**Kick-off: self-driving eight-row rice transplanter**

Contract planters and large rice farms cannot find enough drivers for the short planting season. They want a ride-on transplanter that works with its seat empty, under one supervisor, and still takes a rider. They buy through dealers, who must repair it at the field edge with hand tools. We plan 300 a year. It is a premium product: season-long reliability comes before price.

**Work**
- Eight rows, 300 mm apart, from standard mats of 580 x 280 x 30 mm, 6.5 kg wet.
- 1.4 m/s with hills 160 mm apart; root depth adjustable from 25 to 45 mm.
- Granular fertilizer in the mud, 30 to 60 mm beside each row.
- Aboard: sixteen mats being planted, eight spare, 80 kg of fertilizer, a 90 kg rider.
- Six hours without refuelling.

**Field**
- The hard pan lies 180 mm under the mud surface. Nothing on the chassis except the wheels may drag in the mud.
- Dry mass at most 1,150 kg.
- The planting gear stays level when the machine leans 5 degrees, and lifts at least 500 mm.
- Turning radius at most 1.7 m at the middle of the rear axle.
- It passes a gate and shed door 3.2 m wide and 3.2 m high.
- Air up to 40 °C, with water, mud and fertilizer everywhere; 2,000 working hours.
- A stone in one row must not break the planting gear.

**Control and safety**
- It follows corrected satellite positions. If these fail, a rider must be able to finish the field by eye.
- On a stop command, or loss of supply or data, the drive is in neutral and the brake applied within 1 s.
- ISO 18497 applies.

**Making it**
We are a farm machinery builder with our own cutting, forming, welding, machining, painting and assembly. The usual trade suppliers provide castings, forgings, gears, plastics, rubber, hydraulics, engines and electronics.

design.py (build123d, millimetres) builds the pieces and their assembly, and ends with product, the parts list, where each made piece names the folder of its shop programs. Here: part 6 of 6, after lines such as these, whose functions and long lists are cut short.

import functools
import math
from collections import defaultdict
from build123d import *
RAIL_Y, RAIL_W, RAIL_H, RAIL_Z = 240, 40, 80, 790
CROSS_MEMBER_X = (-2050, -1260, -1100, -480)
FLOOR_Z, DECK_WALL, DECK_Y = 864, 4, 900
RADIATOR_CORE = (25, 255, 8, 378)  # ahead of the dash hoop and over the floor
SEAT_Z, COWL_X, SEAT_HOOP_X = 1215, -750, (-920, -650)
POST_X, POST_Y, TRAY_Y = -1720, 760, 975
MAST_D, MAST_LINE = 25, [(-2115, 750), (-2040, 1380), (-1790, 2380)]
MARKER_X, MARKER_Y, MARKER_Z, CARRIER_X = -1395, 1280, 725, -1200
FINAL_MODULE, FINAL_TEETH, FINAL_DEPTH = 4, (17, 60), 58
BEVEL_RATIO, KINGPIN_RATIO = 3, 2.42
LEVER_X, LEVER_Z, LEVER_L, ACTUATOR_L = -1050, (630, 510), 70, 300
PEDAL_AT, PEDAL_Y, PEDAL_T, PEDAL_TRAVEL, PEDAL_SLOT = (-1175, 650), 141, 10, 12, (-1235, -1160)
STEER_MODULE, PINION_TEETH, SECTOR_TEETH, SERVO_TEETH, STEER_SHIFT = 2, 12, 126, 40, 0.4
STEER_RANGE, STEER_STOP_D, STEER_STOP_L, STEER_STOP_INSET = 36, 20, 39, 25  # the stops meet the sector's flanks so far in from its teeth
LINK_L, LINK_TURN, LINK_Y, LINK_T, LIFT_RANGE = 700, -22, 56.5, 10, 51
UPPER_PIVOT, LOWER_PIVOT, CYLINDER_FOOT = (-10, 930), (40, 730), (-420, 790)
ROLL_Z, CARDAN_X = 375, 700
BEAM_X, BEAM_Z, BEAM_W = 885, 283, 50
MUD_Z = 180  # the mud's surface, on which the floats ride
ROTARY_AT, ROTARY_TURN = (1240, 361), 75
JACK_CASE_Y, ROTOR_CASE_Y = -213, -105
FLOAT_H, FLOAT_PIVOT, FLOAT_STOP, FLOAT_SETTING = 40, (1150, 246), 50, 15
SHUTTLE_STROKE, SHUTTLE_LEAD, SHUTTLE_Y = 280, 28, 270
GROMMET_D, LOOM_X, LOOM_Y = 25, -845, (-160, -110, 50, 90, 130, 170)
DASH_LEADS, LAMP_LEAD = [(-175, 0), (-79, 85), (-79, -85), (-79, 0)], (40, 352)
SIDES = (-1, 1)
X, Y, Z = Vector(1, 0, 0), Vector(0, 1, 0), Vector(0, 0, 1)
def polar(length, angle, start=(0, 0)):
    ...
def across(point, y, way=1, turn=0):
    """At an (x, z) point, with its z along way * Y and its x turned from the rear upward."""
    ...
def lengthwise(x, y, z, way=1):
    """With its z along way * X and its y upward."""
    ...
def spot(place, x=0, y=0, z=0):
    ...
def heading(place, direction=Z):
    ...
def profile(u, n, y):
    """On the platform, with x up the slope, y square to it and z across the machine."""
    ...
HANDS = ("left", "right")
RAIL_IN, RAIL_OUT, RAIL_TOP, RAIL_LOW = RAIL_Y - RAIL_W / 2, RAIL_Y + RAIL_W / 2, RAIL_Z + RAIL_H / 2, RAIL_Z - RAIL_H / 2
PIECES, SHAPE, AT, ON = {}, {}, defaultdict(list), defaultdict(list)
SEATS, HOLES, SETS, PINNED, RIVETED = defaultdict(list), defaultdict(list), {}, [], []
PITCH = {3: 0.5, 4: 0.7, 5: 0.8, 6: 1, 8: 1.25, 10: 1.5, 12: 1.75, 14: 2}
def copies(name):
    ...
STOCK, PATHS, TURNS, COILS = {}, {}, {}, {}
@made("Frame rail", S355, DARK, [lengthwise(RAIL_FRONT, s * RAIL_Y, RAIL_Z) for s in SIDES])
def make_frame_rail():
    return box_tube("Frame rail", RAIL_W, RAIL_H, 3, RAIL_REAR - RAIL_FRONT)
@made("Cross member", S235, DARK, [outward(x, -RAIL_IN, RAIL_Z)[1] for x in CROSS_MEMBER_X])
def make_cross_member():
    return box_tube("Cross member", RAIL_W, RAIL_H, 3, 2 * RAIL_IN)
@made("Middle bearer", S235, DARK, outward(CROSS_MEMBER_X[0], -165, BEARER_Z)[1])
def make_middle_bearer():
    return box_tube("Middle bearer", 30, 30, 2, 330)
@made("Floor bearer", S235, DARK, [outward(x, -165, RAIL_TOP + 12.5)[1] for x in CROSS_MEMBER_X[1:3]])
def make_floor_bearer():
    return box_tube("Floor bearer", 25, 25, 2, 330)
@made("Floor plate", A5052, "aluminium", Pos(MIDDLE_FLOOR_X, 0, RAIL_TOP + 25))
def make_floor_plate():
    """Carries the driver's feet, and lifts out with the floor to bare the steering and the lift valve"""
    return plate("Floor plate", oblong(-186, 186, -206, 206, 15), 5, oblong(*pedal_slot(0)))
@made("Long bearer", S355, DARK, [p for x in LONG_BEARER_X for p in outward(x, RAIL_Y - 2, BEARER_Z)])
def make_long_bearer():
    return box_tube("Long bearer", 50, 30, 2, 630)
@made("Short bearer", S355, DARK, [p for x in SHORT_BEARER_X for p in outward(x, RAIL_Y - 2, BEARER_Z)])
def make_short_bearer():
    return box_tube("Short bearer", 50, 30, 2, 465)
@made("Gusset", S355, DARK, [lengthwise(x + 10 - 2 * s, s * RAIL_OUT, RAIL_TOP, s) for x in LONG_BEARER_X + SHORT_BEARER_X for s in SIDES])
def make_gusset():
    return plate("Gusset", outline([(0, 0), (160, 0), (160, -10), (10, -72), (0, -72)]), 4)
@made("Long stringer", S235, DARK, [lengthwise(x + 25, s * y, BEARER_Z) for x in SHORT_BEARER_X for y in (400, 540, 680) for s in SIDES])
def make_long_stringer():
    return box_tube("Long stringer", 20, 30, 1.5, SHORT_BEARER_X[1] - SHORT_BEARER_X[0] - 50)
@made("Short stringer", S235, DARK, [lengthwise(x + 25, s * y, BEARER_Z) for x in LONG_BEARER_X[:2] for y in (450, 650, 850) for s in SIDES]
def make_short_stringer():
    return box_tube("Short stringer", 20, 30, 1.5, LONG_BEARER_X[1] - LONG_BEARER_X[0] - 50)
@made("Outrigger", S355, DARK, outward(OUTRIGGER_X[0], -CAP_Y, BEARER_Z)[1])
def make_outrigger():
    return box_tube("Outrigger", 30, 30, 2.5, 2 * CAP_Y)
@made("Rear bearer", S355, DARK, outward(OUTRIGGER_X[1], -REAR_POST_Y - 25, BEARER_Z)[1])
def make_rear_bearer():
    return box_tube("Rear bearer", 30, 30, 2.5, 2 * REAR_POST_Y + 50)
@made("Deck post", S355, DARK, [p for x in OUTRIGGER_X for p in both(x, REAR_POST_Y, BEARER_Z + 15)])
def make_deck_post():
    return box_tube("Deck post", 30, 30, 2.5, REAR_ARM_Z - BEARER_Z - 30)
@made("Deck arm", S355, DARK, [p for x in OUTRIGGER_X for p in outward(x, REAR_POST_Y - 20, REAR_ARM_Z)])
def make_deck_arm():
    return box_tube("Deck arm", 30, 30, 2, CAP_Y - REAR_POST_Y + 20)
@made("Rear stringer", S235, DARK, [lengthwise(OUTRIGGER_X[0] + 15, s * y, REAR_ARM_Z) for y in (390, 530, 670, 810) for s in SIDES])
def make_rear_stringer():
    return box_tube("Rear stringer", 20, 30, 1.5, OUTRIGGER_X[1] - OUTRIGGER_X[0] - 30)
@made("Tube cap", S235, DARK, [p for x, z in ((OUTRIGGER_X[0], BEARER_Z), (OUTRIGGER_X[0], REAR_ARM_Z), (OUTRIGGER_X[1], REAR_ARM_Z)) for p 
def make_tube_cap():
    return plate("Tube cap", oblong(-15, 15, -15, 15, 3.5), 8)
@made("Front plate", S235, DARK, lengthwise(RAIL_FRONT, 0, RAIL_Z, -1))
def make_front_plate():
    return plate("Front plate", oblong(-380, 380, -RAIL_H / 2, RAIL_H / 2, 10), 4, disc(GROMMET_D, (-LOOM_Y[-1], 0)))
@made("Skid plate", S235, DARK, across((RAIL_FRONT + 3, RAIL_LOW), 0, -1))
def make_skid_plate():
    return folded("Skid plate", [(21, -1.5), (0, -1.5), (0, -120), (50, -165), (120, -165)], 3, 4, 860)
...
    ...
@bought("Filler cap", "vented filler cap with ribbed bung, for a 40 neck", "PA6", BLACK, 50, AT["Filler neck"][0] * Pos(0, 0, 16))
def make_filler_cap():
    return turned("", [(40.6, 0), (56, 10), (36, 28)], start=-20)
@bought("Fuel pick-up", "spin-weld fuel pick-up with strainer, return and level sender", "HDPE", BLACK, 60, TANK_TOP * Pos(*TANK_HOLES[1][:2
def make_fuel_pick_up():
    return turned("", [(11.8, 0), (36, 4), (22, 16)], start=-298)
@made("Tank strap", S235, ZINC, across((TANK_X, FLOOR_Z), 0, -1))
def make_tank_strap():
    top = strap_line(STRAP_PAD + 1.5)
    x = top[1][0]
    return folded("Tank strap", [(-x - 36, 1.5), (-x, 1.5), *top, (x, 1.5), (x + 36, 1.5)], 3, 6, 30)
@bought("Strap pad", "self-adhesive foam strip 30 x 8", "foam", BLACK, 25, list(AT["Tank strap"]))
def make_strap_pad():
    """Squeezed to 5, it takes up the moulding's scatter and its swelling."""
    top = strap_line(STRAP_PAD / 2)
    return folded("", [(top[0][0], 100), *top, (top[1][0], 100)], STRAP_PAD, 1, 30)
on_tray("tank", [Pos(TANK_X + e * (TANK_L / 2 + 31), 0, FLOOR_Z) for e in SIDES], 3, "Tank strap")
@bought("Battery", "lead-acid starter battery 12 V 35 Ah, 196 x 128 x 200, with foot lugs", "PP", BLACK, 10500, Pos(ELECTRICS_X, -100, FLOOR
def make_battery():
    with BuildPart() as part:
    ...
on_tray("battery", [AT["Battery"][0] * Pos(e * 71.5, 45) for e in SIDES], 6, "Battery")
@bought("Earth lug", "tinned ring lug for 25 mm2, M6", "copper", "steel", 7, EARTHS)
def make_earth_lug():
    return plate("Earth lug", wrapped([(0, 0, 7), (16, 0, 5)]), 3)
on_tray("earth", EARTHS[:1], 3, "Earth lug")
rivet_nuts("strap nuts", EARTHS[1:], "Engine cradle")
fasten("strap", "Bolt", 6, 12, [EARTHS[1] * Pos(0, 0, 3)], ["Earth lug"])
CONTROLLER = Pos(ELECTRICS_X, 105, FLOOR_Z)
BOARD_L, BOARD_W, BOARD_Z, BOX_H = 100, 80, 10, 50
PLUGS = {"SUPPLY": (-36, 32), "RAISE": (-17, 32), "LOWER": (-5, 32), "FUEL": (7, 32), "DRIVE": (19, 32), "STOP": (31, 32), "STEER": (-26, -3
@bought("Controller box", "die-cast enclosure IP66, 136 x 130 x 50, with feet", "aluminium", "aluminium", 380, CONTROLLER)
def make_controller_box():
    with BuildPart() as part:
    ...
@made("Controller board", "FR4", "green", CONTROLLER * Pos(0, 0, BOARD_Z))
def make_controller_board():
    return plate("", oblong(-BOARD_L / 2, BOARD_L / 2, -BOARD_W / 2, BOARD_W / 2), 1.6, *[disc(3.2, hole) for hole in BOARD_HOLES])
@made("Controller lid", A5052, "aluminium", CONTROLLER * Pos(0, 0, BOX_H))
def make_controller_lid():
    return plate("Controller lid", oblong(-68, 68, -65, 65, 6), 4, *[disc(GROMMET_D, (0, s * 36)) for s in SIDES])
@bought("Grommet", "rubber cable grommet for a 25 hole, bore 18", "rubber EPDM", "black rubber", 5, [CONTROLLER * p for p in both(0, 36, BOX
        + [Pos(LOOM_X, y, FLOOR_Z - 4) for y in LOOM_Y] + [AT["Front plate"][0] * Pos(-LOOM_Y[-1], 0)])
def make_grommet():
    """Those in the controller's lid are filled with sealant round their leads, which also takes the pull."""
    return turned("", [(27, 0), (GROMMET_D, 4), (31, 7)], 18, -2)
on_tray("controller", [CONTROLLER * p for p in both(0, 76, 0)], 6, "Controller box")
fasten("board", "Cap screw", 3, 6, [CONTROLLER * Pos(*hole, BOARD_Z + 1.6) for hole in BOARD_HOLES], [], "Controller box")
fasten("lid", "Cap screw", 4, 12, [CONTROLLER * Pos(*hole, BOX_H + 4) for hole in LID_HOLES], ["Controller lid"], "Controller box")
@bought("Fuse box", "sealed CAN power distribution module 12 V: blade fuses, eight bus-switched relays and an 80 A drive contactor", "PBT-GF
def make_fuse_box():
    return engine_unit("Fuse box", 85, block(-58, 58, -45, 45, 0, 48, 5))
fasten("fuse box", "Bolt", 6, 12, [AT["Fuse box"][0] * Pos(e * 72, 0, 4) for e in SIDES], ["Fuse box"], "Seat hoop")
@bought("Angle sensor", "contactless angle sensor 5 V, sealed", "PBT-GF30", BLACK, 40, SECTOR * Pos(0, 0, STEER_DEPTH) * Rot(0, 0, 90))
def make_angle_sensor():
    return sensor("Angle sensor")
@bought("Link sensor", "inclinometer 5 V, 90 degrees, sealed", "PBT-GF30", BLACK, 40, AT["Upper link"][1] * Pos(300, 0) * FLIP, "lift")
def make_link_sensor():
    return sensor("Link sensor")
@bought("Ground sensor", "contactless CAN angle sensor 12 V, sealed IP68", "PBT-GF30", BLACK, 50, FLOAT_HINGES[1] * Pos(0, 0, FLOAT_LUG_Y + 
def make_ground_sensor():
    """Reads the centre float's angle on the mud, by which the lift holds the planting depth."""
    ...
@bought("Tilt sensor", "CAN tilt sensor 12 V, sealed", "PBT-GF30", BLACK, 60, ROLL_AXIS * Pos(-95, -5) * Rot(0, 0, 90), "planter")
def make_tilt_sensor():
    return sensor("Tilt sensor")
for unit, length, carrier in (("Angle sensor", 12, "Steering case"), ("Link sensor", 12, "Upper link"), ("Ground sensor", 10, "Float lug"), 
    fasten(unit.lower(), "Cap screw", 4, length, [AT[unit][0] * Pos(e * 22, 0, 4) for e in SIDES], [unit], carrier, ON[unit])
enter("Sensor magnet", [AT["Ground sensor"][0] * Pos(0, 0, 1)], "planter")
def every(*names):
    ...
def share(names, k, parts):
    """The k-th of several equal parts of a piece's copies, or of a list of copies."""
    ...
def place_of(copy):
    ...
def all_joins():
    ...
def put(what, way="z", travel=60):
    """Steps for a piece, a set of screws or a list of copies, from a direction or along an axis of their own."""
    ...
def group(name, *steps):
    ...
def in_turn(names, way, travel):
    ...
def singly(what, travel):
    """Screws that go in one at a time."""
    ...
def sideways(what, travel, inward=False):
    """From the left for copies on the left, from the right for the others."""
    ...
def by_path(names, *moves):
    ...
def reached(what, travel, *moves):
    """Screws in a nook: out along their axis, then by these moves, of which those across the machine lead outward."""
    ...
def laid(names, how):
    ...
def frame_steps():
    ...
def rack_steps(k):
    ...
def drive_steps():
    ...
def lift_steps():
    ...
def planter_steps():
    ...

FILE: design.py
def wheel_steps():
    steps = []
    for k in range(4):
        steps += group(f"rear wheel {k}", put(share("Hub plate", k, 4)), put(share("Spoke", k, 4), -heading(REAR_WHEEL_AT[k])), put(share("Rear rim", k, 4)), laid(share("Rear tyre", k, 4), "poured"))
    for k, s in enumerate(SIDES):
        steps += group(f"front wheel {k}", put(share("Front disc", k, 2)), put(share("Front rim", k, 2)), laid(share("Front tyre", k, 2), "poured")) + put(f"@front wheel {k}", Y * s, 100)
        steps += group(f"extension {k}", put([f"Wheel spacer-{k + 1}"]), put([f"Rear flange-{2 * k + n}" for n in (5, 6)]))
        steps += put(f"@rear wheel {2 * k}", Y * s) + put(f"@extension {k}", Y * s) + singly(share(SETS["inner wheel"], k, 2), 90) + put(f"@rear wheel {2 * k + 1}", Y * s)
    return steps + put("front wheel") + put("outer wheel") + singly("outer wheel nuts", 70)


def body_steps():
    steps = put("Angle sensor", "z", 20) + put("angle sensor", "z", 20)
    steps += in_turn(["tank nuts", "battery nuts", "earth nuts", ["Earth lug-1"], "earth"], "z", 30) + singly("controller nuts", 30)
    steps += group("controller", put("Controller box"), put("Controller board"), put("board"), put("Controller lid"), put("lid"), put(every("Grommet")[:2]))
    steps += group("tank strap", put("Tank strap"), put("Strap pad")) + group("tank", put("Fuel tank"), put("Fuel pick-up", Z, 300), put("@tank strap", Z, 320))
    steps += by_path(["@tank"], Z * 8, -X * 500, Z * 500) + put("tank") + in_turn(["Filler neck", "Filler cap"], Z, 60) + by_path(["@controller"], Z * 20, -X * 200, Z * 400) + reached("controller", 80, -X * 200, Z * 800) + put("Battery", -X, 150) + put("battery")
    steps += put(every("Grommet")[2:], "z", 20) + by_path(["Fuse box-1"], -Y * 30, -X * 200, Z * 300) + reached("fuse box", 60, -X * 200, Z * 700)
    steps += by_path(["Brake pedal-1"], Y * 12, Z * 450) + put("Pedal spring", Y, 20) + in_turn(["Left deck", "Right deck", "Nose panel"], Z, 40)
    for floor in every("Floor plate", "Middle floor"):
        steps += by_path([floor], Z * 40, Vector(-40, 0, 60), Z * 100)
    steps += put("deck") + put("Pedal pad", Y) + put("pedal pad") + put("Rear deck", Z) + put("rear deck")
    steps += by_path(["Radiator-1"], Z * 20, -X * 50, Z * 600) + in_turn(["radiator", "Radiator seal"], "z", 30) + reached("radiator foot", 18, -Z * 130, X * 100, -Z * 300)
    steps += put("Seat cowl", Z, 400) + put("Service hatch") + put("Seat") + put("seat") + put("Seat cushion")
    steps += put("Left fender", "z", 80) + put("Right fender", "z", 80)
    for k, s in enumerate(SIDES):
        steps += group(f"handrail {k}", put(share("Handrail", k, 2)), put(every("Handrail sleeve")[k::2])) + put(f"@handrail {k}", Y * s)
    steps += put("handrail")
    steps += by_path(["Left bonnet-1"], Z * 6, -Y * 300) + by_path(["Right bonnet-1"], Z * 6, Y * 300) + put("bonnet") + in_turn(["left mask nuts", "right mask nuts"], "z", 20)
    steps += group("lamp mask", in_turn(["Front mask", "Lamp tape", "Headlamp"], "z", 30)) + by_path(["@lamp mask"], -X * 30, Z * 450) + put("mask", "z", 15)
    steps += by_path(["Hood-1"], Z * 22, heading(COLUMN) * 350) + put("Steering wheel") + put("wheel pin", "z", 40)
    steps += in_turn(DASH_UNITS, Z, 30) + singly("dash", 15)
    steps += group("mast", put("Mast"), put("Antenna plate"), put("Lamp bracket", -Z), put("Receiver"), put("Radio box"), put("receiver"), put("Antenna hood", Z, 100), put("antenna hood"),
                   put("Status lamp"), put("status lamp"))
    steps += put("@mast", Z, 200) + put("mast", "z", 90) + reached("mast nuts", 30, X * 20, -Z * 110, Y * 900) + put("Bumper", "z", 80) + put("bumper") + put("Front sonar")
    steps += rack_steps(0) + rack_steps(1) + put("rack") + singly("rack nuts", 15)
    steps += sideways("Spare tray", 350) + singly("spare tray", 60) + sideways("Tray leaf", 350) + singly("tray leaf", 60) + put("Rack cover", "z", 80) + put("rack cover") + put("Side sonar") + put("side sonar")
    steps += put(every("Marker motor", "Marker motor shaft"), -Z) + put("marker motor")
    for k in range(2):
        steps += group(f"marker {k}", put(share("Marker hub", k, 2)), put(share("Marker arm", k, 2))) + put(f"@marker {k}", -X)
    steps += put("marker pin") + put("Marker wheel") + put("marker wheel") + put("Pointer cap", "-z", 30) + put("Sight grip", "-z", 160) + put("Guard plug", "-z", 30)
    steps += put(every("Meter", "Meter roller", "Meter motor", "Meter motor hub"), Z) + put("meter") + put("Meter shaft", -Y, 1600) + put("meter pin") + put("Blower", -Y) + put("blower")
    return steps + put("Hopper", Z) + put("hopper") + put("clip nuts", "z", 20) + put("Hopper lid", Z) + put("Lid clip", "x", 35) + put("lid clip", "z", 15) + put("Seedling mat", "x", 60)


def all_steps():
    return frame_steps() + drive_steps() + lift_steps() + wheel_steps() + planter_steps() + body_steps()


# ---------------------------------------------------------------- joints

def hinge(moves, on, place, axis=Z, name=None, **more):
    return {"name": name or moves, "type": "hinge", "on": on, "moves": moves, "at": list(place.position), "axis": list(heading(place, axis)), **more}


def slide(moves, on, place, axis, travel, name=None):
    return {**hinge(moves, on, place, axis, name), "type": "slide", "range": travel}


def rolling(moves, on, place, **more):
    """A hinge whose positive sense is that of a wheel rolling forward."""
    return hinge(moves, on, Pos(place.position), -Y, **more)


def loop(a, b, place, axis=Z, **more):
    return {"between": [a, b], "at": list(place.position), "axis": list(heading(place, axis)), **more}


def couple(follows, drive, ratio, a, b, **more):
    return {"follows": follows, "drive": drive, "between": [a, b], **({"ratio": ratio} if ratio else {}), **more}


def drive(joint, fixed, moving, rated, peak, speed, **more):
    return {"joint": joint, "by": [fixed, moving], "rated": rated, "peak": peak, "speed": speed, **more}


def spring(copy, first, second):
    """A coil spring from the body at its origin to the one at its far end."""
    name = copy.rsplit("-", 1)[0]
    return {"copy": copy, "from": [first, list(spot(place_of(copy)))], "to": [second, list(spot(place_of(copy), z=COILS[name]["fitted_length"]))]}


def stop(joint, at, a, b):
    return {"joint": joint, "at": at, "between": [a, b]}


def mechanism():
    joints = [
        rolling("engine", "chassis", PULLEYS[0]), rolling("pump", "chassis", PULLEYS[1]), hinge("propeller", "chassis", AT["Propeller shaft"][0]),
        hinge("steering", "chassis", SECTOR, range=[-STEER_RANGE, STEER_RANGE]), hinge("column", "chassis", COLUMN), hinge("servo", "chassis", SERVO * Pos(0, 0, STEER_DEPTH)),
        *[hinge(lever, "chassis", shaft, range=travel) for lever, shaft, travel in zip(LEVERS, CONTROLS, ([-34, 34], [0, 30], [0, 30], [-30, 30]))],
        hinge("brake pedal", "chassis", PEDAL, range=[0, PEDAL_TRAVEL]), hinge("tensioner roller", "chassis", AT["Tensioner roller"][0]),
        hinge("lift", "chassis", across(UPPER_PIVOT, 0, -1), range=[0, LIFT_RANGE]), hinge("lower link", "chassis", across(LOWER_PIVOT, 0, -1)), hinge("hitch", "lift", across(UPPER_HITCH, 0, -1)),
        hinge("cylinder", "chassis", AT["Lift cylinder"][0]), slide("piston", "cylinder", AT["Lift cylinder"][0], X, [-10, 140]),
        hinge("planter", "hitch", ROLL_AXIS * Pos(0, 0, 45), name="roll angle", range=[-6, 6]),
        hinge("pto", "chassis", lengthwise(PTO_PLATE_X, 0, PTO_AT[1])), hinge("front cross", "pto", CARDAN_AT), hinge("cardan", "front cross", CARDAN_AT, Y),
        hinge("rear cross", "cardan", CARDAN_AT * Pos(LINK_L, 0), Y), hinge("planter input", "planter", lengthwise(BEAM_X - 10, 0, ROLL_Z)),
        rolling("jack shaft", "planter", across(JACK_AT, 0), name="planting"), rolling("cross shaft", "planter", across(CROSS_AT, JACK_CASE_Y)), rolling("rotor", "planter", across(ROTOR_AT, ROTOR_CASE_Y)),
        slide("platform", "planter", AT["Shuttle nut"][0], Z, [-SHUTTLE_STROKE / 2, SHUTTLE_STROKE / 2], "shuttle"),
        hinge("mat feed", "platform", profile(*SHAFT_HOLES[0], 0)), hinge("feed idler", "platform", profile(*SHAFT_HOLES[1], 0)),
        hinge("metering", "chassis", AT["Meter motor hub"][0])]
    loops = [loop("lower link", "hitch", across(LOWER_HITCH, 0)), loop("piston", "lift", across(CRANK_PIN, 0)), *[loop("rear cross", "planter input", CARDAN_AT * Pos(LINK_L, 0, s * 20.5)) for s in SIDES]]
    couples = [
        couple("pump", "engine", 0, "Pulley-2", "Pulley-1", belt="V-belt-1"),
        couple("column", "steering", -SECTOR_TEETH / PINION_TEETH, "Steering pinion-1", "Sector-1"), couple("servo", "column", -1, "Servo gear-2", "Servo gear-1"),
        couple("planting", "planter input", 1, "Feed gearbox sleeve-1", "Feed gearbox input-1", unit=True),
        couple("cross shaft", "planting", 0, "Transfer sprocket-1", "Transfer sprocket-2", belt="Transfer chain-1"), couple("rotor", "planting", 0, "Sprocket-6", "Sprocket-5", belt="Rotor chain-1"),
        # The shuttle reverses at each end of its stroke
        couple("shuttle", "planting", SHUTTLE_LEAD / 360, "Shuttle nut-1", "Shuttle screw-1", unit=True), couple("feed idler", "mat feed", 0, "Feed roller-17", "Feed roller-1", belt="Feed belt-1")]
    drives = [
        drive("engine", "Engine-1", "Crankshaft-1", 50, 54, 18000), drive("steering", "Steering servo-1", "Servo shaft-1", 360, 400, 57),
        drive("lift", "Lift cylinder-1", "Lift rod-1", 2700, 3000, 20, brake=True), drive("roll angle", "Roll actuator-1", "Roll actuator rod-1", 285, 420, 10, brake=True),
        *[drive(lever, f"Actuator-{k + 1}", f"Actuator rod-{k + 1}", 58, 85, 45, brake=True) for k, lever in enumerate(LEVERS)],
        drive("propeller", "Transmission-1", "Rear output-1", 215, 360, 2100, brake=True), drive("pto", "Transmission-1", "PTO output-1", 60, 100, 1860),
        drive("metering", "Meter motor-1", "Meter motor hub-1", 5, 8, 240)]
    for name, at, on, moved in zip(ACTUATORS, ACTUATOR_AT, ["chassis"] * len(LEVERS) + ["hitch"], (*LEVERS, "planter")):
        joints += [hinge(f"{name} actuator", on, at), slide(f"{name} rod", f"{name} actuator", at, X, [-40, 40])]
        loops.append(loop(f"{name} rod", moved, at * Pos(ACTUATOR_L, 0)))
    for k, hand in enumerate(HANDS):
        n = k + 1
        joints += [
            rolling(REAR_WHEELS[k], "chassis", FINAL[k]), rolling(f"{hand} rear shaft", "chassis", AT["Final pinion"][k]),
            hinge(KNUCKLES[k], "chassis", AT["Kingpin case"][k]), rolling(FRONT_WHEELS[k], KNUCKLES[k], AT["Front hub"][k]),
            hinge(f"{hand} kingpin shaft", KNUCKLES[k], AT["Kingpin case"][k]), rolling(f"{hand} front shaft", "chassis", AT["Kingpin input"][k]),
            {**hinge(TIE_RODS[k], "steering", SOCKETS[2 * k]), "type": "ball"},
            hinge(MARKERS[k], "chassis", Pos(MARKER[k].position), X * -SIDES[k], range=[0, 90]), hinge(f"{hand} marker wheel", MARKERS[k], AT["Marker wheel"][k])]
        loops.append(loop(TIE_RODS[k], KNUCKLES[k], SOCKETS[2 * k + 1], type="ball"))
        couples += [
            couple(f"{hand} rear shaft", "propeller", 1 / BEVEL_RATIO, f"Clutch hub-{n}", "Rear pinion-1", unit=True),
            couple(REAR_WHEELS[k], f"{hand} rear shaft", -FINAL_TEETH[0] / FINAL_TEETH[1], f"Final wheel-{n}", f"Final pinion-{n}"),
            couple(f"{hand} front shaft", "propeller", -1 / BEVEL_RATIO, f"Side gear-{n}", "Rear output-1", unit=True),
            couple(f"{hand} kingpin shaft", f"{hand} front shaft", 1, f"Kingpin shaft-{n}", f"Kingpin input-{n}", unit=True),
            couple(FRONT_WHEELS[k], f"{hand} kingpin shaft", 1 / KINGPIN_RATIO, f"Front hub-{n}", f"Kingpin shaft-{n}", unit=True)]
        drives.append(drive(MARKERS[k], f"Marker motor-{n}", f"Marker motor shaft-{n}", 25, 40, 90, brake=True))
    followers, springs = [], [spring("Pedal spring-1", "brake pedal", "chassis")]
    stops = [stop("brake pedal", at, "Brake pedal-1", "Floor plate-1") for at in (0, PEDAL_TRAVEL)]
    stops += [stop("steering", s * STEER_RANGE, "Sector-1", copy) for s, copy in zip(SIDES, every("Steering stop"))]
    for k, lever in enumerate(FEED_LEVERS):
        joints.append(hinge(lever, "platform", LEVER_AT[k], range=[0, 30]))
        followers.append({"joint": lever, "between": [f"Feed lever-{k + 1}", "Feed cam-1"], "toward": -1})
        springs.append(spring(f"Lever spring-{k + 1}", lever, "platform"))
        stops.append(stop(lever, 0, f"Feed lever-{k + 1}", SETS["lever pins"][2 * k]))
    swing = round(math.degrees(FLOAT_PLAY / FLOAT_STOP), 1)
    for k, name in enumerate(FLOATS):
        joints.append(hinge(name, "planter", FLOAT_HINGES[k], range=[-swing, swing], holds_by="load"))
        springs.append(spring(f"Float spring-{k + 1}", name, "planter"))
        stops += [stop(name, s * swing, f"Float lug-{2 * k + 1}", f"Float pin-{2 * k + 2}") for s in SIDES]
    for k, (arm, idler, pusher) in enumerate(zip(ARMS, IDLERS, PUSHERS)):
        rotary, n = ROTARIES[k // 4], k + 1
        if k % 4 == 0:
            joints.append(rolling(rotary, "planter", across(ROTARY_AT, UNIT_Y[k // 4])))
            couples.append(couple(rotary, "cross shaft", 0, f"Sprocket-{k // 4 + 1}", f"Safety sprocket-{k // 4 + 1}", belt=f"Chain-{k // 4 + 1}"))
        joints += [rolling(idler, rotary, IDLER_AT[k]), rolling(arm, rotary, PLANET_AT[k]), slide(pusher, arm, AT["Rod bush"][k], Z, [0, ROD_STROKE])]
        followers += [  # elliptical gears have no fixed ratio: each is pushed on by the teeth of the one before
            {"joint": idler, "between": [f"Idler gear-{n}", f"Sun gear-{k // 2 + 1}"], "pushed": True}, {"joint": arm, "between": [f"Planet gear-{n}", f"Idler gear-{n}"], "pushed": True},
            {"joint": pusher, "between": [f"Rod finger-{n}", f"Cam-{n}"], "toward": 1}]
        springs.append(spring(f"Rod spring-{n}", arm, pusher))
    return {"joints": joints, "loops": loops, "couples": couples, "drives": drives, "followers": followers, "springs": springs, "stops": stops}


def all_bodies():
    bodies = defaultdict(list)
    for name in PIECES:
        for copy, body in zip(every(name), ON[name]):
            bodies[body].append(copy)
    return bodies


def all_pieces():
    """The parts list, with the tapped holes of the bought units."""
    for name, entry in PIECES.items():
        for hole in HOLES[name] if "bought" in entry else ():
            if hole["tapped"]:
                ends = [list(hole["top"] + hole["way"] * t) for t in (hole["walls"][0], hole["walls"][-1])]
                entry.setdefault("threads", []).append({"male": False, "d": hole["d"], "pitch": PITCH[hole["d"]], "from": ends[0], "to": ends[1]})
    return PIECES


# ---------------------------------------------------------------- cables and hoses

def cable(d, *route, finish="black rubber"):
    """A cable along points; a name among them is the body that carries the points after it."""
    body, bodies, points = "chassis", [], []
    for item in route:
        if isinstance(item, str):
            body = item
        else:
            bodies.append(body)
            points.append(Vector(item))
    runs = [(b - a).normalized() for a, b in zip(points, points[1:])]
    lengths = [(b - a).length for a, b in zip(points, points[1:])]
    ways = [runs[0], *[(a * m + b * n).normalized() for a, b, m, n in zip(runs, runs[1:], lengths, lengths[1:])], runs[-1]]
    return {"d": d, "finish": finish, "through": [[b, list(p), list(w)] for b, p, w in zip(bodies, points, ways)]}


def on(copy, x=0, y=0, z=0):
    return spot(place_of(copy), x, y, z)


def all_cables():
    low = RAIL_LOW - 13

    def down(k, dx=0):
        return [(LOOM_X + dx, LOOM_Y[k], z) for z in (FLOOR_Z + 70, FLOOR_Z, FLOOR_Z - 70)]

    def forward(y, end, z=low):
        return [(LOOM_X - 80, y, z), (end, y, z)]

    def rearward(y, z=low):
        return [(LOOM_X + 70, y, z), (CROSS_MEMBER_X[3] + 60, y, z)]

    def board(plug, dx, dy):
        """From a plug of the board out through the nearer grommet."""
        x, y = PLUGS[plug]
        return [spot(CONTROLLER, x + 1, y, BOARD_Z + z) for z in (2, 10)] + [spot(CONTROLLER, dx, math.copysign(36, y) + dy, BOX_H + z) for z in (-8, 10, 45)]

    def fuses(x, z):
        return [(SEAT_HOOP_X[0] + x, RAIL_IN - y, 1085 + z) for y in (56, 90)]

    def dash(k, dx=0):
        return [spot(DASH, DASH_LEADS[k][0] + dx, DASH_LEADS[k][1], z) for z in (-60, 0)]

    mast = [(x + 17, MAST_Y, z) for x, z in (polar(90, MAST_RISE, MAST_LINE[0]), polar(-40, MAST_RISE, MAST_LINE[1]), polar(40, 76, MAST_LINE[1]), polar(-90, 76, MAST_LINE[2]))]
    carrier = [(CARRIER_X - 26, y, RAIL_TOP - 20) for y in (RAIL_OUT + 160, MARKER_Y - 230)]
    cables = [
        cable(8, on("Battery-1", 35, 70, 218), on("Battery-1", 30, 110, 250), *fuses(-25, 30)[::-1], finish="#b0241c rubber"),
        cable(9, on("Battery-1", 43, 70, 210), (-860, -60, 1070), *down(1), (-900, 100, 760), *forward(178, -1690), (-1700, 60, 790), spot(CRANK, 105, 20, 160), finish="#b0241c rubber"),
        cable(9, on("Battery-1", 43, -70, 210), (-856, -190, 1050), on("Earth lug-1", 16, 0, 3)),
        cable(8, spot(CRANK, 60, 145, ENGINE_BASE + 7), spot(CRANK, 72, 176, ENGINE_BASE + 2), on("Earth lug-2", 16, 0, 3)),
        cable(8, *fuses(-25, -40), *board("SUPPLY", -4.5, 0)[::-1]),
        cable(4, *fuses(-10, -40), *board("FUEL", -1, -6.5)[::-1]),
        cable(4, *fuses(5, -40), *board("DRIVE", 6, 3.3)[::-1]),
        cable(4, *board("STEER", -5, -3), (-890, 110, 1010), (-860, 150, 1000)),  # joins the servo's loom
        cable(6, *board("CAN", 4, -3), (-880, 120, 985), *down(3, -4), "speed actuator", on("Actuator-1", 110, -18, 35)),
        cable(6, "speed actuator", on("Actuator-1", 150, 18, 35), (-915, 150, 640), "brake actuator", on("Actuator-2", 150, -18, 35)),
        cable(6, "brake actuator", on("Actuator-2", 150, 18, 35), (-890, 110, 500), (-890, -110, 500), "planting clutch actuator", on("Actuator-3", 150, -18, 35)),
        cable(6, "planting clutch actuator", on("Actuator-3", 110, 18, 35), "chassis", (-800, -165, low - 20), (-480, -150, low - 30), "side clutch actuator", on("Actuator-4", 100, 0, 53)),
        cable(4, "side clutch actuator", on("Actuator-4", 160, 18, 35), "chassis", (-250, -100, 620), on("Rear gearbox-1", -90, 0, 42)),  # speed pickup
        cable(4, *board("RAISE", -1, 6), (-885, 70, 975), *down(2, -4), *forward(50, -1130), (-1150, 40, 760), on("Lift valve-1", 30, -30, 45)),
        cable(4, *board("LOWER", 3, -1), (-885, 62, 975), *[(x, y - 5, z) for x, y, z in down(2, -1)], *forward(30, -1125), (-1145, -20, 760), on("Lift valve-1", -30, -30, 45)),
        cable(8, *fuses(25, -40), (-860, 150, 1000), *down(5, -4), *forward(202, -1440), (-1500, 195, 800), (-1520, 180, 930), on("Steering servo-1", 0, 30, 150)),
        cable(4, on("Steering servo-1", 30, 0, 110), on("Steering servo-1", 90, -20, 80), on("Angle sensor-1", 0, 0, 16)),
        cable(7, *board("STOP", 4, -2.5), (-885, 110, 1000), *down(4, -4), *forward(190, -1420), (-1475, 182, 800), (-1490, 160, 950), (-1520, 95, 1280), *dash(1, 4)),
        cable(6, *dash(1, -4)[::-1], spot(DASH, -110, 0, -100), *dash(2, 4)),
        cable(6, *dash(2, -4)[::-1], spot(DASH, -130, -45, -100), *dash(0, 4)),
        cable(6, *fuses(-25, 0), (-850, 150, 1040), *[(x, y + 5, z) for x, y, z in down(5)], *forward(168, -1420), (-1468, 170, 800), (-1480, 150, 950), (-1530, 60, 1280), *dash(3, 4)),  # key switch
        cable(4, *dash(3, -4)[::-1], (-1670, -30, 1150), (-1690, -50, 920), spot(CRANK, 133, -60, 188)),  # on to the starter's and the stop solenoid
        cable(4, *fuses(-25, 15), (-850, 140, 1050), *[(x, y - 5, z) for x, y, z in down(5)], *forward(176, -1420), (-1460, 177, 800), (-1474, 140, 950), (-1540, 75, 1270), (-1750, 40, 1300), (-1925, 40, 1285),
              *[(x, LAMP_LEAD[0], FLOOR_Z + LAMP_LEAD[1]) for x in (-1975, -2016)]),
        cable(8, *fuses(25, -15), (-850, 150, 1020), *down(5, 4), *forward(211, -1660), (-1700, 200, 800), (-1670, 140, 885), (-1655, 60, 935), spot(CRANK, 150, 40, 270)),
        cable(6, *fuses(-25, -20), (-850, 132, 1030), *[(x, y - 5, z) for x, y, z in down(4)], *forward(184, -1420, low - 8), (-1485, 200, 800), (-1530, 195, 900), on("Radiator-1", RADIATOR_CORE[0], 80, 195)),
        cable(6, *board("CAN", 3, 4), (-885, 80, 990), *down(3, 4), *forward(190, -2075, low - 10), (-2100, 175, 770), (-2120, LOOM_Y[-1] + 4, RAIL_Z), (-2160, LOOM_Y[-1] + 4, RAIL_Z), on("Front sonar-1", 0, 0, -28)),
        cable(4, on("Front sonar-1", 0, 6, -28), (-2165, 170, 820), (-2165, -170, 820), on("Front sonar-2", 0, 0, -28)),
        cable(6, on("Front sonar-1", 0, -6, -28), (-2166, LOOM_Y[-1] - 2, RAIL_Z), (-2150, LOOM_Y[-1] - 4, RAIL_Z), (-2134, LOOM_Y[-1] - 4, RAIL_Z), (-2110, LOOM_Y[-1] - 4, RAIL_Z), *mast, spot(ANTENNA, -92, 110, -55), spot(ANTENNA, -92, 3, -40), spot(ANTENNA, -92, 3, 20), on("Receiver-1", -70, 3, 35)),
        cable(4, on("Receiver-1", -70, -4, 25), spot(ANTENNA, -92, -4, 15), spot(ANTENNA, -92, -4, -45), on("Radio box-1", -50, 4, 60)),
        cable(4, on("Radio box-1", 51, 0, 40), spot(ANTENNA, 150, 45, -20), on("Status lamp-1", 0, 50, 0), on("Status lamp-1", 0, 30, 30)),
        cable(7, *fuses(25, 10), (-850, 125, 1040), *down(4, 4), *rearward(130), (-300, 190, 850), (-258, RAIL_Y, 1120), (-262, 400, 1190), (-275, 760, 1215), on("Meter motor-1", -80, -30, 65)),  # power and CAN
        cable(7, *fuses(0, 45), (-850, -80, 1130), *down(0, 4), *rearward(-160), (-300, -190, 850), (-258, -RAIL_Y, 1120), (-262, -400, 1190), (-275, -760, 1205), on("Blower-1", -80, -49, 72)),
        cable(6, *board("LIFT", -4, 3), (-885, 90, 1015), *down(2, 4), *rearward(90), (-300, 85, 850), (-90, 95, 880), (30, 110, 900), "lift", on("Upper link-2", 170, 0, -24), on("Link sensor-1", -8, 0, 16)),
        cable(6, "lift", on("Link sensor-1", 8, 0, 16), on("Upper link-2", 350, 0, -24), on("Upper link-2", 620, 0, -14), "hitch", (760, 90, 580), "roll actuator", on("Roll actuator-1", 130, 0, 53)),
        cable(4, "roll actuator", on("Roll actuator-1", 150, 0, 53), "planter", (780, 125, 410), on("Tilt sensor-1", 0, 0, 16)),
        cable(4, "planter", on("Tilt sensor-1", 0, 10, 16), (835, 140, 335), (900, 135, 322), (1000, -25, 326), (1110, -50, 300), FLOATS[1], on("Ground sensor-1", 0, 16, 10)),
        *[cable(5, *fuses(25, z), end) for z, end in ((25, (-880, 120, 985)), (38, (-885, 90, 1015)))],  # the actuator rail joins the actuators' looms
        *[cable(4, (-885, 80, 990), end) for end in ((-885, 90, 1015), (-885, 110, 1000))],  # CAN joins the planter's and the dash's looms
        cable(5, (-885, 80, 990), *fuses(10, 0)[::-1]),  # and the fuse box, which feeds the guidance rail into it
        cable(4, (-885, 110, 1000), (-880, 120, 985)),  # the stop loop joins the actuators' loom
        cable(30, on("Muffler-1", -10, 136, 0), (-1900, -145, 1170), (-1957, -115, 1060), (-1957, -100, 900), (-1965, -90, 835), (-1998, -90, 770), (-2008, -95, 715), (-2060, -130, 675), (-2075, -260, 660), (-2075, -400, 655),
              finish="grey steel"),  # lagged flexible tailpipe
        cable(20, on("Radiator-1", 200, 350, RADIATOR_FACE - 60), on("Radiator-1", 200, 345, 130), (-1775, 100, 1150), spot(CRANK, 55, 95, 435)),
        cable(20, on("Radiator-1", 180, 30, RADIATOR_FACE - 60), on("Radiator-1", 175, 10, 135), spot(CRANK, 80, 100, 170)),
        cable(13, on("Lift valve-1", 0, -30, 20), (-1130, 0, low - 2), (-440, 0, low - 2), "cylinder", on("Lift cylinder-1", 40, -25, 0)),
        *[cable(13, on("Lift valve-1", -20 - k, 30, 20), (-1235, -20 - k, low), (-1290, -20 - k, low), (-1310, -30 - k, 795), (-1430, -60 - k, 818), (-1500, -90 - k, 900), on("Booster-1", 0, -46, 90 - k)) for k in (0, 18)],
        cable(8, on("Fuel pick-up-1", -11, 0, 10), (-810, -130, 1184), (-838, -150, 1130), *down(0, -4), *forward(-150, -1330), (-1400, -185, 790), (-1560, -180, 870), spot(CRANK, 80, -100, 215), finish="#7a4a20 rubber")]
    for k, s in enumerate(SIDES):
        n = k + 1
        cables += [
            cable(5, *fuses(-10 * k, 20), (-845, LOOM_Y[1 + 3 * k] + 6, 1100), *[(x, y + 6, z) for x, y, z in down(1 + 3 * k)], (-950, s * 200, low - 14), (-1120, s * 285, low), (-1215, s * 320, low + 20),
                  *[(x, s * y, z) for x, y, z in carrier], on(f"Marker motor-{n}", -170, -s * 30, -160)),
            cable(4, on(f"Front sonar-{2 - k}", 6, 0, -28), on(f"Front sonar-{2 - k}", 6, -3, -40), (-2172, LOOM_Y[-1] + 25 * s, RAIL_Z + 5 * s), (-2152, LOOM_Y[-1], RAIL_Z + 5 * s), (-2105, LOOM_Y[-1], RAIL_Z + 5 * s), (-2085, s * 190, low), (-2000, s * 275, low),
                  (POST_X - 90, s * 310, 765), (POST_X - 42, s * 400, 775), (POST_X - 34, s * 510, 775), (POST_X - 42, s * 620, 775), (POST_X - 78, s * 720, 775), (POST_X - 78, s * 795, 785), (POST_X - 49, s * 820, 790))]
    for meter, y0, y1 in zip(every("Meter"), METER_Y, OPENER_Y):
        x = BEAM_X - (BEAM_W + OPENER_D) / 2
        cables.append(cable(20, on(meter, 60, 0, 20), on(meter, 160, 0, 12), (250, (2 * y0 + y1) / 3, 1050), "planter", (620, y1, 690), (x - 30, y1, 420), (x, y1, 315), (x, y1, MUD_Z + 90), finish="#8d8a7c plastic"))
    return cables


if __name__ == "__main__":
    assembly = Compound(children=[
        *copies("Frame rail"),  # Frame rail
        *copies("Cross member"),  # Cross member
        *copies("Middle bearer"),  # Middle bearer
        *copies("Floor bearer"),  # Floor bearer
        *copies("Floor plate"),  # Floor plate
        *copies("Long bearer"),  # Long bearer
        *copies("Short bearer"),  # Short bearer
        *copies("Gusset"),  # Gusset
        *copies("Long stringer"),  # Long stringer
        *copies("Short stringer"),  # Short stringer
        *copies("Outrigger"),  # Outrigger
        *copies("Rear bearer"),  # Rear bearer
        *copies("Deck post"),  # Deck post
        *copies("Deck arm"),  # Deck arm
        *copies("Rear stringer"),  # Rear stringer
        *copies("Tube cap"),  # Tube cap
        *copies("Front plate"),  # Front plate
        *copies("Skid plate"),  # Skid plate
        *copies("Cover boss"),  # Cover boss
        *copies("Bonnet boss"),  # Bonnet boss
        *copies("Dash hoop"),  # Dash hoop
        *copies("Dash plate"),  # Dash plate
        *copies("Seat hoop"),  # Seat hoop
        *copies("Service tray"),  # Service tray
        *copies("Step"),  # Step
        *copies("Handrail"),  # Handrail
        *copies("Bolt M8x40"),  # Bolt M8x40
        *copies("Handrail sleeve"),  # Handrail sleeve

        *copies("Centre pointer"),  # Centre pointer
        *copies("Left deck"),  # Left deck
        *copies("Right deck"),  # Right deck
        *copies("Middle floor"),  # Middle floor
        *copies("Nose panel"),  # Nose panel
        *copies("Tapping screw 4.8x13"),  # Tapping screw 4.8x13
        *copies("Rear deck"),  # Rear deck
        *copies("Left fender"),  # Left fender
        *copies("Right fender"),  # Right fender
        *copies("Bumper"),  # Bumper
        *copies("Cap screw M6x16"),  # Cap screw M6x16
        *copies("Left bonnet"),  # Left bonnet
        *copies("Right bonnet"),  # Right bonnet
        *copies("Cap screw M6x12"),  # Cap screw M6x12
        *copies("Rivet nut"),  # Rivet nut
        *copies("Front mask"),  # Front mask
        *copies("Lamp tape"),  # Lamp tape
        *copies("Headlamp"),  # Headlamp
        *copies("Hood"),  # Hood
        *copies("Display"),  # Display
        *copies("Stop button"),  # Stop button
        *copies("Speed lever"),  # Speed lever
        *copies("Key switch"),  # Key switch
        *copies("Cap screw M5x12"),  # Cap screw M5x12
        *copies("Seat cowl"),  # Seat cowl
        *copies("Service hatch"),  # Service hatch
        *copies("Seat"),  # Seat
        *copies("Bolt M8x20"),  # Bolt M8x20
        *copies("Seat cushion"),  # Seat cushion
        *copies("Post carrier"),  # Post carrier
        *copies("Rack flange"),  # Rack flange
        *copies("Bolt M10x25"),  # Bolt M10x25
        *copies("Nut M10"),  # Nut M10
        *copies("Rack post"),  # Rack post
        *copies("Rack bar"),  # Rack bar
        *copies("Rack arm"),  # Rack arm
        *copies("Rack link"),  # Rack link
        *copies("Spare tray"),  # Spare tray
        *copies("Tray leaf"),  # Tray leaf
        *copies("Rack cover"),  # Rack cover
        *copies("Mast"),  # Mast
        *copies("Bolt M8x80"),  # Bolt M8x80
        *copies("Nut M8"),  # Nut M8
        *copies("Antenna plate"),  # Antenna plate
        *copies("Receiver"),  # Receiver
        *copies("Antenna hood"),  # Antenna hood
        *copies("Radio box"),  # Radio box
        *copies("Lamp bracket"),  # Lamp bracket
        *copies("Status lamp"),  # Status lamp
        *copies("Cap screw M5x16"),  # Cap screw M5x16
        *copies("Side sonar"),  # Side sonar
        *copies("Front sonar"),  # Front sonar
        *copies("Marker carrier"),  # Marker carrier
        *copies("Marker motor"),  # Marker motor
        *copies("Marker motor shaft"),  # Marker motor shaft
        *copies("Bolt M8x55"),  # Bolt M8x55
        *copies("Frame sleeve"),  # Frame sleeve
        *copies("Marker hub"),  # Marker hub
        *copies("Spring pin 6x40"),  # Spring pin 6x40
        *copies("Marker arm"),  # Marker arm
        *copies("Marker wheel"),  # Marker wheel
        *copies("Shoulder screw"),  # Shoulder screw
        *copies("Side pointer"),  # Side pointer
        *copies("Pointer cap"),  # Pointer cap
        *copies("Sight grip"),  # Sight grip
        *copies("Hopper post"),  # Hopper post
        *copies("Air duct"),  # Air duct
        *copies("Duct cap"),  # Duct cap
        *copies("Meter"),  # Meter
        *copies("Meter roller"),  # Meter roller
        *copies("Meter shaft"),  # Meter shaft
        *copies("Meter motor"),  # Meter motor
        *copies("Meter motor hub"),  # Meter motor hub
        *copies("Spring pin 5x28"),  # Spring pin 5x28
        *copies("Hopper"),  # Hopper
        *copies("Hopper lid"),  # Hopper lid
        *copies("Lid clip"),  # Lid clip
        *copies("Blower"),  # Blower
        *copies("Engine cradle"),  # Engine cradle
        *copies("Engine mount"),  # Engine mount
        *copies("Bolt M8x16"),  # Bolt M8x16
        *copies("Engine"),  # Engine
        *copies("Crankshaft"),  # Crankshaft
        *copies("Pulley"),  # Pulley
        *copies("V-belt"),  # V-belt
        *copies("Tensioner bracket"),  # Tensioner bracket
        *copies("Tensioner"),  # Tensioner
        *copies("Tensioner roller"),  # Tensioner roller
        *copies("Radiator"),  # Radiator
        *copies("Radiator seal"),  # Radiator seal
        *copies("Bolt M6x12"),  # Bolt M6x12
        *copies("Bolt M6x16"),  # Bolt M6x16
        *copies("Muffler"),  # Muffler
        *copies("Air cleaner"),  # Air cleaner
        *copies("Transmission"),  # Transmission
        *copies("Pump shaft"),  # Pump shaft
        *copies("Side gear"),  # Side gear
        *copies("Rear output"),  # Rear output
        *copies("PTO output"),  # PTO output
        *copies("Control shaft"),  # Control shaft
        *copies("Control lever"),  # Control lever
        *copies("Pedal shaft"),  # Pedal shaft
        *copies("Brake pedal"),  # Brake pedal
        *copies("Pedal pad"),  # Pedal pad
        *copies("Anchor pin"),  # Anchor pin
        *copies("Pedal spring"),  # Pedal spring
        *copies("Actuator bracket"),  # Actuator bracket
        *copies("Selector bracket"),  # Selector bracket
        *copies("Actuator"),  # Actuator
        *copies("Actuator rod"),  # Actuator rod
        *copies("Roll actuator"),  # Roll actuator
        *copies("Roll actuator rod"),  # Roll actuator rod
        *copies("Shoulder screw 12"),  # Shoulder screw 12
        *copies("Lift valve"),  # Lift valve
        *copies("Axle tube"),  # Axle tube
        *copies("Rear axle tube"),  # Rear axle tube
        *copies("Wheel spacer"),  # Wheel spacer
        *copies("Axle flange"),  # Axle flange
        *copies("Rear flange"),  # Rear flange
        *copies("Axle pad"),  # Axle pad
        *copies("Axle seat"),  # Axle seat
        *copies("Axle hanger"),  # Axle hanger
        *copies("Rear hanger"),  # Rear hanger
        *copies("Bolt M12x22"),  # Bolt M12x22
        *copies("Bolt M12x35"),  # Bolt M12x35
        *copies("Half shaft"),  # Half shaft
        *copies("Kingpin case"),  # Kingpin case
        *copies("Kingpin input"),  # Kingpin input
        *copies("Kingpin shaft"),  # Kingpin shaft
        *copies("Knuckle"),  # Knuckle
        *copies("Front hub"),  # Front hub
        *copies("Rear gearbox"),  # Rear gearbox
        *copies("Selector shaft"),  # Selector shaft
        *copies("Clutch hub"),  # Clutch hub
        *copies("Rear pinion"),  # Rear pinion
        *copies("Shaft coupling"),  # Shaft coupling
        *copies("Propeller shaft"),  # Propeller shaft
        *copies("Final drive case"),  # Final drive case
        *copies("Final drive cover"),  # Final drive cover
        *copies("Bolt M8x25"),  # Bolt M8x25
        *copies("Dowel"),  # Dowel
        *copies("Pilot ring"),  # Pilot ring
        *copies("Axle bearing"),  # Axle bearing
        *copies("Axle bearing ring"),  # Axle bearing ring
        *copies("Wheel bearing"),  # Wheel bearing
        *copies("Wheel bearing ring"),  # Wheel bearing ring
        *copies("Mud seal"),  # Mud seal
        *copies("Final pinion"),  # Final pinion
        *copies("Final wheel"),  # Final wheel
        *copies("Gear spacer"),  # Gear spacer
        *copies("Wheel shaft"),  # Wheel shaft
        *copies("Rear hub"),  # Rear hub
        *copies("Hub washer"),  # Hub washer
        *copies("Bolt M14x40"),  # Bolt M14x40
        *copies("Rear rim"),  # Rear rim
        *copies("Spoke"),  # Spoke
        *copies("Hub plate"),  # Hub plate
        *copies("Rear tyre"),  # Rear tyre
        *copies("Nut M12"),  # Nut M12
        *copies("Front rim"),  # Front rim
        *copies("Front disc"),  # Front disc
        *copies("Front tyre"),  # Front tyre
        *copies("Bolt M10x16"),  # Bolt M10x16
        *copies("Steering plate"),  # Steering plate
        *copies("Pitman tube"),  # Pitman tube
        *copies("Pilot bush"),  # Pilot bush
        *copies("Sector shaft"),  # Sector shaft
        *copies("Sensor magnet"),  # Sensor magnet
        *copies("Sector"),  # Sector
        *copies("Steering stop"),  # Steering stop
        *copies("Pitman hub"),  # Pitman hub
        *copies("Pitman arm"),  # Pitman arm
        *copies("Spring pin 10x40"),  # Spring pin 10x40
        *copies("Steering case"),  # Steering case
        *copies("Steering pinion"),  # Steering pinion
        *copies("Servo gear"),  # Servo gear
        *copies("Booster"),  # Booster
        *copies("Booster spool"),  # Booster spool
        *copies("Steering servo"),  # Steering servo
        *copies("Servo shaft"),  # Servo shaft
        *copies("Column shaft"),  # Column shaft
        *copies("Column tube"),  # Column tube
        *copies("Steering wheel"),  # Steering wheel
        *copies("Spring pin 5x24"),  # Spring pin 5x24
        *copies("Steering arm"),  # Steering arm
        *copies("Bolt M10x40"),  # Bolt M10x40
        *copies("Nut M14"),  # Nut M14
        *copies("Ball stud"),  # Ball stud
        *copies("Ball socket"),  # Ball socket
        *copies("Tie rod"),  # Tie rod
        *copies("Tower plate"),  # Tower plate
        *copies("Tower brace"),  # Tower brace
        *copies("Shaft plate"),  # Shaft plate
        *copies("Upper link"),  # Upper link
        *copies("Lower link"),  # Lower link
        *copies("Link tube"),  # Link tube
        *copies("Link bush"),  # Link bush
        *copies("Tower pin"),  # Tower pin
        *copies("Link pin"),  # Link pin
        *copies("Pin clip"),  # Pin clip
        *copies("Lift cylinder"),  # Lift cylinder
        *copies("Lift rod"),  # Lift rod
        *copies("Hitch plate"),  # Hitch plate
        *copies("Hitch web"),  # Hitch web
        *copies("Roll boss"),  # Roll boss
        *copies("Roll bush"),  # Roll bush
        *copies("PTO line shaft"),  # PTO line shaft
        *copies("Cardan yoke"),  # Cardan yoke
        *copies("Cardan cross"),  # Cardan cross
        *copies("Cardan tube"),  # Cardan tube
        *copies("Planter beam"),  # Planter beam
        *copies("Head plate"),  # Head plate
        *copies("Roll pin"),  # Roll pin
        *copies("Roll clip"),  # Roll clip
        *copies("Feed gearbox"),  # Feed gearbox
        *copies("Feed gearbox input"),  # Feed gearbox input
        *copies("Feed gearbox sleeve"),  # Feed gearbox sleeve
        *copies("Jack shaft"),  # Jack shaft
        *copies("Cross shaft"),  # Cross shaft
        *copies("Spring pin 4x20"),  # Spring pin 4x20
        *copies("Chain case"),  # Chain case
        *copies("Chain cover"),  # Chain cover
        *copies("Transfer case"),  # Transfer case
        *copies("Transfer cover"),  # Transfer cover
        *copies("Chain bearing"),  # Chain bearing
        *copies("Chain bearing ring"),  # Chain bearing ring
        *copies("Sprocket"),  # Sprocket
        *copies("Safety sprocket"),  # Safety sprocket
        *copies("Transfer sprocket"),  # Transfer sprocket
        *copies("Chain"),  # Chain
        *copies("Rotor chain"),  # Rotor chain
        *copies("Transfer chain"),  # Transfer chain
        *copies("Case bracket"),  # Case bracket
        *copies("Jack bracket"),  # Jack bracket
        *copies("Rotor bracket"),  # Rotor bracket
        *copies("Cap screw M6x22"),  # Cap screw M6x22
        *copies("Rotary shaft"),  # Rotary shaft
        *copies("Sun sleeve"),  # Sun sleeve
        *copies("Sleeve key"),  # Sleeve key
        *copies("Gear key"),  # Gear key
        *copies("Rotary case"),  # Rotary case
        *copies("Rotary cover"),  # Rotary cover
        *copies("Grooved pin 5x60"),  # Grooved pin 5x60
        *copies("Sleeve bush"),  # Sleeve bush
        *copies("Sleeve seal"),  # Sleeve seal
        *copies("Sun gear"),  # Sun gear
        *copies("Idler gear"),  # Idler gear
        *copies("Planet gear"),  # Planet gear
        *copies("Idler pin"),  # Idler pin
        *copies("Arm bush"),  # Arm bush
        *copies("Cam"),  # Cam
        *copies("Arm shaft"),  # Arm shaft
        *copies("Planting arm"),  # Planting arm
        *copies("Mirrored planting arm"),  # Mirrored planting arm
        *copies("Arm lid"),  # Arm lid
        *copies("Lid seal"),  # Lid seal
        *copies("Cap screw M4x8"),  # Cap screw M4x8
        *copies("Tine"),  # Tine
        *copies("Push rod"),  # Push rod
        *copies("Rod finger"),  # Rod finger
        *copies("Spring pin 2.5x16"),  # Spring pin 2.5x16
        *copies("Rod clip"),  # Rod clip
        *copies("Rod spring"),  # Rod spring
        *copies("Rod buffer"),  # Rod buffer
        *copies("Rod bush"),  # Rod bush
        *copies("Rod seal"),  # Rod seal
        *copies("Float"),  # Float
        *copies("Float pad"),  # Float pad
        *copies("Float bracket"),  # Float bracket
        *copies("Float arm"),  # Float arm
        *copies("Float pin"),  # Float pin
        *copies("Float lug"),  # Float lug
        *copies("Float spring"),  # Float spring
        *copies("Rotor hanger"),  # Rotor hanger
        *copies("Rotor shaft"),  # Rotor shaft
        *copies("Rotor"),  # Rotor
        *copies("Rotor disc"),  # Rotor disc
        *copies("Left guard"),  # Left guard
        *copies("Right guard"),  # Right guard
        *copies("Guard plug"),  # Guard plug
        *copies("Beam sleeve"),  # Beam sleeve
        *copies("Guard leg"),  # Guard leg
        *copies("Opener"),  # Opener
        *copies("Rail stay"),  # Rail stay
        *copies("Left guide rail"),  # Left guide rail
        *copies("Right guide rail"),  # Right guide rail
        *copies("Bolt M6x40"),  # Bolt M6x40
        *copies("Stay sleeve"),  # Stay sleeve
        *copies("Upright"),  # Upright
        *copies("Upright gusset"),  # Upright gusset
        *copies("Upright cap"),  # Upright cap
        *copies("Slide shoe"),  # Slide shoe
        *copies("Bottom rail"),  # Bottom rail
        *copies("Middle rail"),  # Middle rail
        *copies("Slide rail"),  # Slide rail
        *copies("Top rail"),  # Top rail
        *copies("Side cheek"),  # Side cheek
        *copies("Cheek skirt"),  # Cheek skirt
        *copies("Cheek buffer"),  # Cheek buffer
        *copies("Platform rib"),  # Platform rib
        *copies("Lane"),  # Lane
        *copies("Lane extension"),  # Lane extension
        *copies("Feed shaft"),  # Feed shaft
        *copies("Feed roller"),  # Feed roller
        *copies("Feed belt"),  # Feed belt
        *copies("Shuttle screw"),  # Shuttle screw
        *copies("Spring pin 5x35"),  # Spring pin 5x35
        *copies("Shuttle nut"),  # Shuttle nut
        *copies("Shuttle arm"),  # Shuttle arm
        *copies("Screw bracket"),  # Screw bracket
        *copies("Feed cam"),  # Feed cam
        *copies("Feed lever"),  # Feed lever
        *copies("Lever plate"),  # Lever plate
        *copies("Lever spring"),  # Lever spring
        *copies("Feed clutch"),  # Feed clutch
        *copies("Feed clutch hub"),  # Feed clutch hub
        *copies("Feed bush"),  # Feed bush
        *copies("Hex bush"),  # Hex bush
        *copies("Retainer bar"),  # Retainer bar
        *copies("Retainer knob"),  # Retainer knob
        *copies("Mat retainer"),  # Mat retainer
        *copies("Retainer stay"),  # Retainer stay
        *copies("Seedling mat"),  # Seedling mat
        *copies("Fuel tank"),  # Fuel tank
        *copies("Filler neck"),  # Filler neck
        *copies("Filler cap"),  # Filler cap
        *copies("Fuel pick-up"),  # Fuel pick-up
        *copies("Tank strap"),  # Tank strap
        *copies("Strap pad"),  # Strap pad
        *copies("Battery"),  # Battery
        *copies("Earth lug"),  # Earth lug
        *copies("Controller box"),  # Controller box
        *copies("Controller board"),  # Controller board
        *copies("Controller lid"),  # Controller lid
        *copies("Grommet"),  # Grommet
        *copies("Cap screw M3x6"),  # Cap screw M3x6
        *copies("Cap screw M4x12"),  # Cap screw M4x12
        *copies("Fuse box"),  # Fuse box
        *copies("Angle sensor"),  # Angle sensor
        *copies("Link sensor"),  # Link sensor
        *copies("Ground sensor"),  # Ground sensor
        *copies("Tilt sensor"),  # Tilt sensor
        *copies("Cap screw M4x10"),  # Cap screw M4x10
    ])

    product = {
        "name": "Autonomous eight-row rice transplanter",
        "yearly": 300,
        "pieces": all_pieces(),
        "bodies": all_bodies(),
        "joins": all_joins(),
        **mechanism(),
        "rolls": {"along": [-1, 0, 0], "wheels": [[REAR_WHEELS[k], *share("Rear tyre", k, 2)] for k in range(2)] + [[FRONT_WHEELS[k], f"Front tyre-{k + 1}"] for k in range(2)],
                  "driven_by": REAR_WHEELS[0]},
        "order": all_steps(),
        # Supply: battery 12 V 35 Ah, charged by the 60 A alternator; the starter (150 A) has its own lead, and the frame is the return of both.
        # The key switch works the starter and wakes the fuse box, in which each rail has a blade fuse of its own.
        # Drive rail 12 V, 80 A, behind the contactor, whose coil runs through the stop button: steering servo (40 A) and meter motor (4 A) with their own CAN drivers;
        #   blower (13 A) and the two reversing marker motors (5 A each) on five relays of the fuse box, which the controller switches over CAN.
        #   Each lead that leaves this rail has its own fuse: servo 40 A (4 mm2), blower 20 A (2.5 mm2), meter motor and each marker motor 7.5 A (0.75 mm2).
        # Actuator rail 12 V, 60 A, not behind the contactor: five actuators (10 A each) with their own CAN drivers. The stop loop goes to each; when it opens,
        #   or supply or bus fail, they centre the pump, apply the brake and free the planting clutch within 0.8 s, and lock there, which also parks the machine.
        #   Each of its two looms (1.5 mm2) has its own fuse: 20 A for the four control actuators, of which the controller runs two at a time, and 15 A for the roll actuator.
        # Fan rail 12 V, 20 A: radiator fan (13.3 A). Lamp rail 12 V, 5 A: headlamp (1.7 A), on a relay.
        # Guidance rail 12 V, 5 A, in the CAN loom: display, speed lever, receiver, radio, status lamp, sonars, tilt and ground sensors, speed pickup (2.4 A in all).
        # Board rail 12 V, 7 A: the board and what it switches, one lift coil at a time (1.9 A), the stop solenoid (0.9 A) and the contactor (0.3 A).
        # Sensor rail 5 V, 0.2 A, from the board: the steering angle and link sensors.
        "cables": all_cables(),
        "tools": [{"on": "Lane-4", "at": list(spot(profile(MID_RAIL_U, 0, 0))), "payload_kg": 104}],  # sixteen wet mats
        "carries": [{"on": ["Seat-1"], "newtons": 900}, {"on": every("Hopper"), "newtons": 800}],
        "show": [
            {"move": {"left marker": 82}, "seconds": 1.2},
            {"move": {"lift": 0, "roll angle": 0, "propeller": -2200, "pto": 1700, "metering": 340, "engine": 3400, "speed lever": 20}, "seconds": 3, "steady": True},
            {"move": {"lift": 0, "roll angle": 0, "propeller": -2320, "pto": 1795, "metering": 360, "engine": 3600, "mat feed": 27}, "seconds": 0.2, "steady": True},
            {"move": {"lift": 45, "roll angle": 0, "pto": 1795, "left marker": 0, "speed lever": 0, "planting clutch": 30}, "seconds": 2.2},
            {"move": {"lift": 45, "roll angle": 4, "pto": 1795, "steering": 34, "side clutch": 30}, "seconds": 1},
            {"move": {"lift": 0, "roll angle": 0, "pto": 1795, "steering": 0, "side clutch": 0, "planting clutch": 0, "right marker": 82}, "seconds": 2.2}],
        "spec": {"grams": 1000000, "volts": 12},
    }
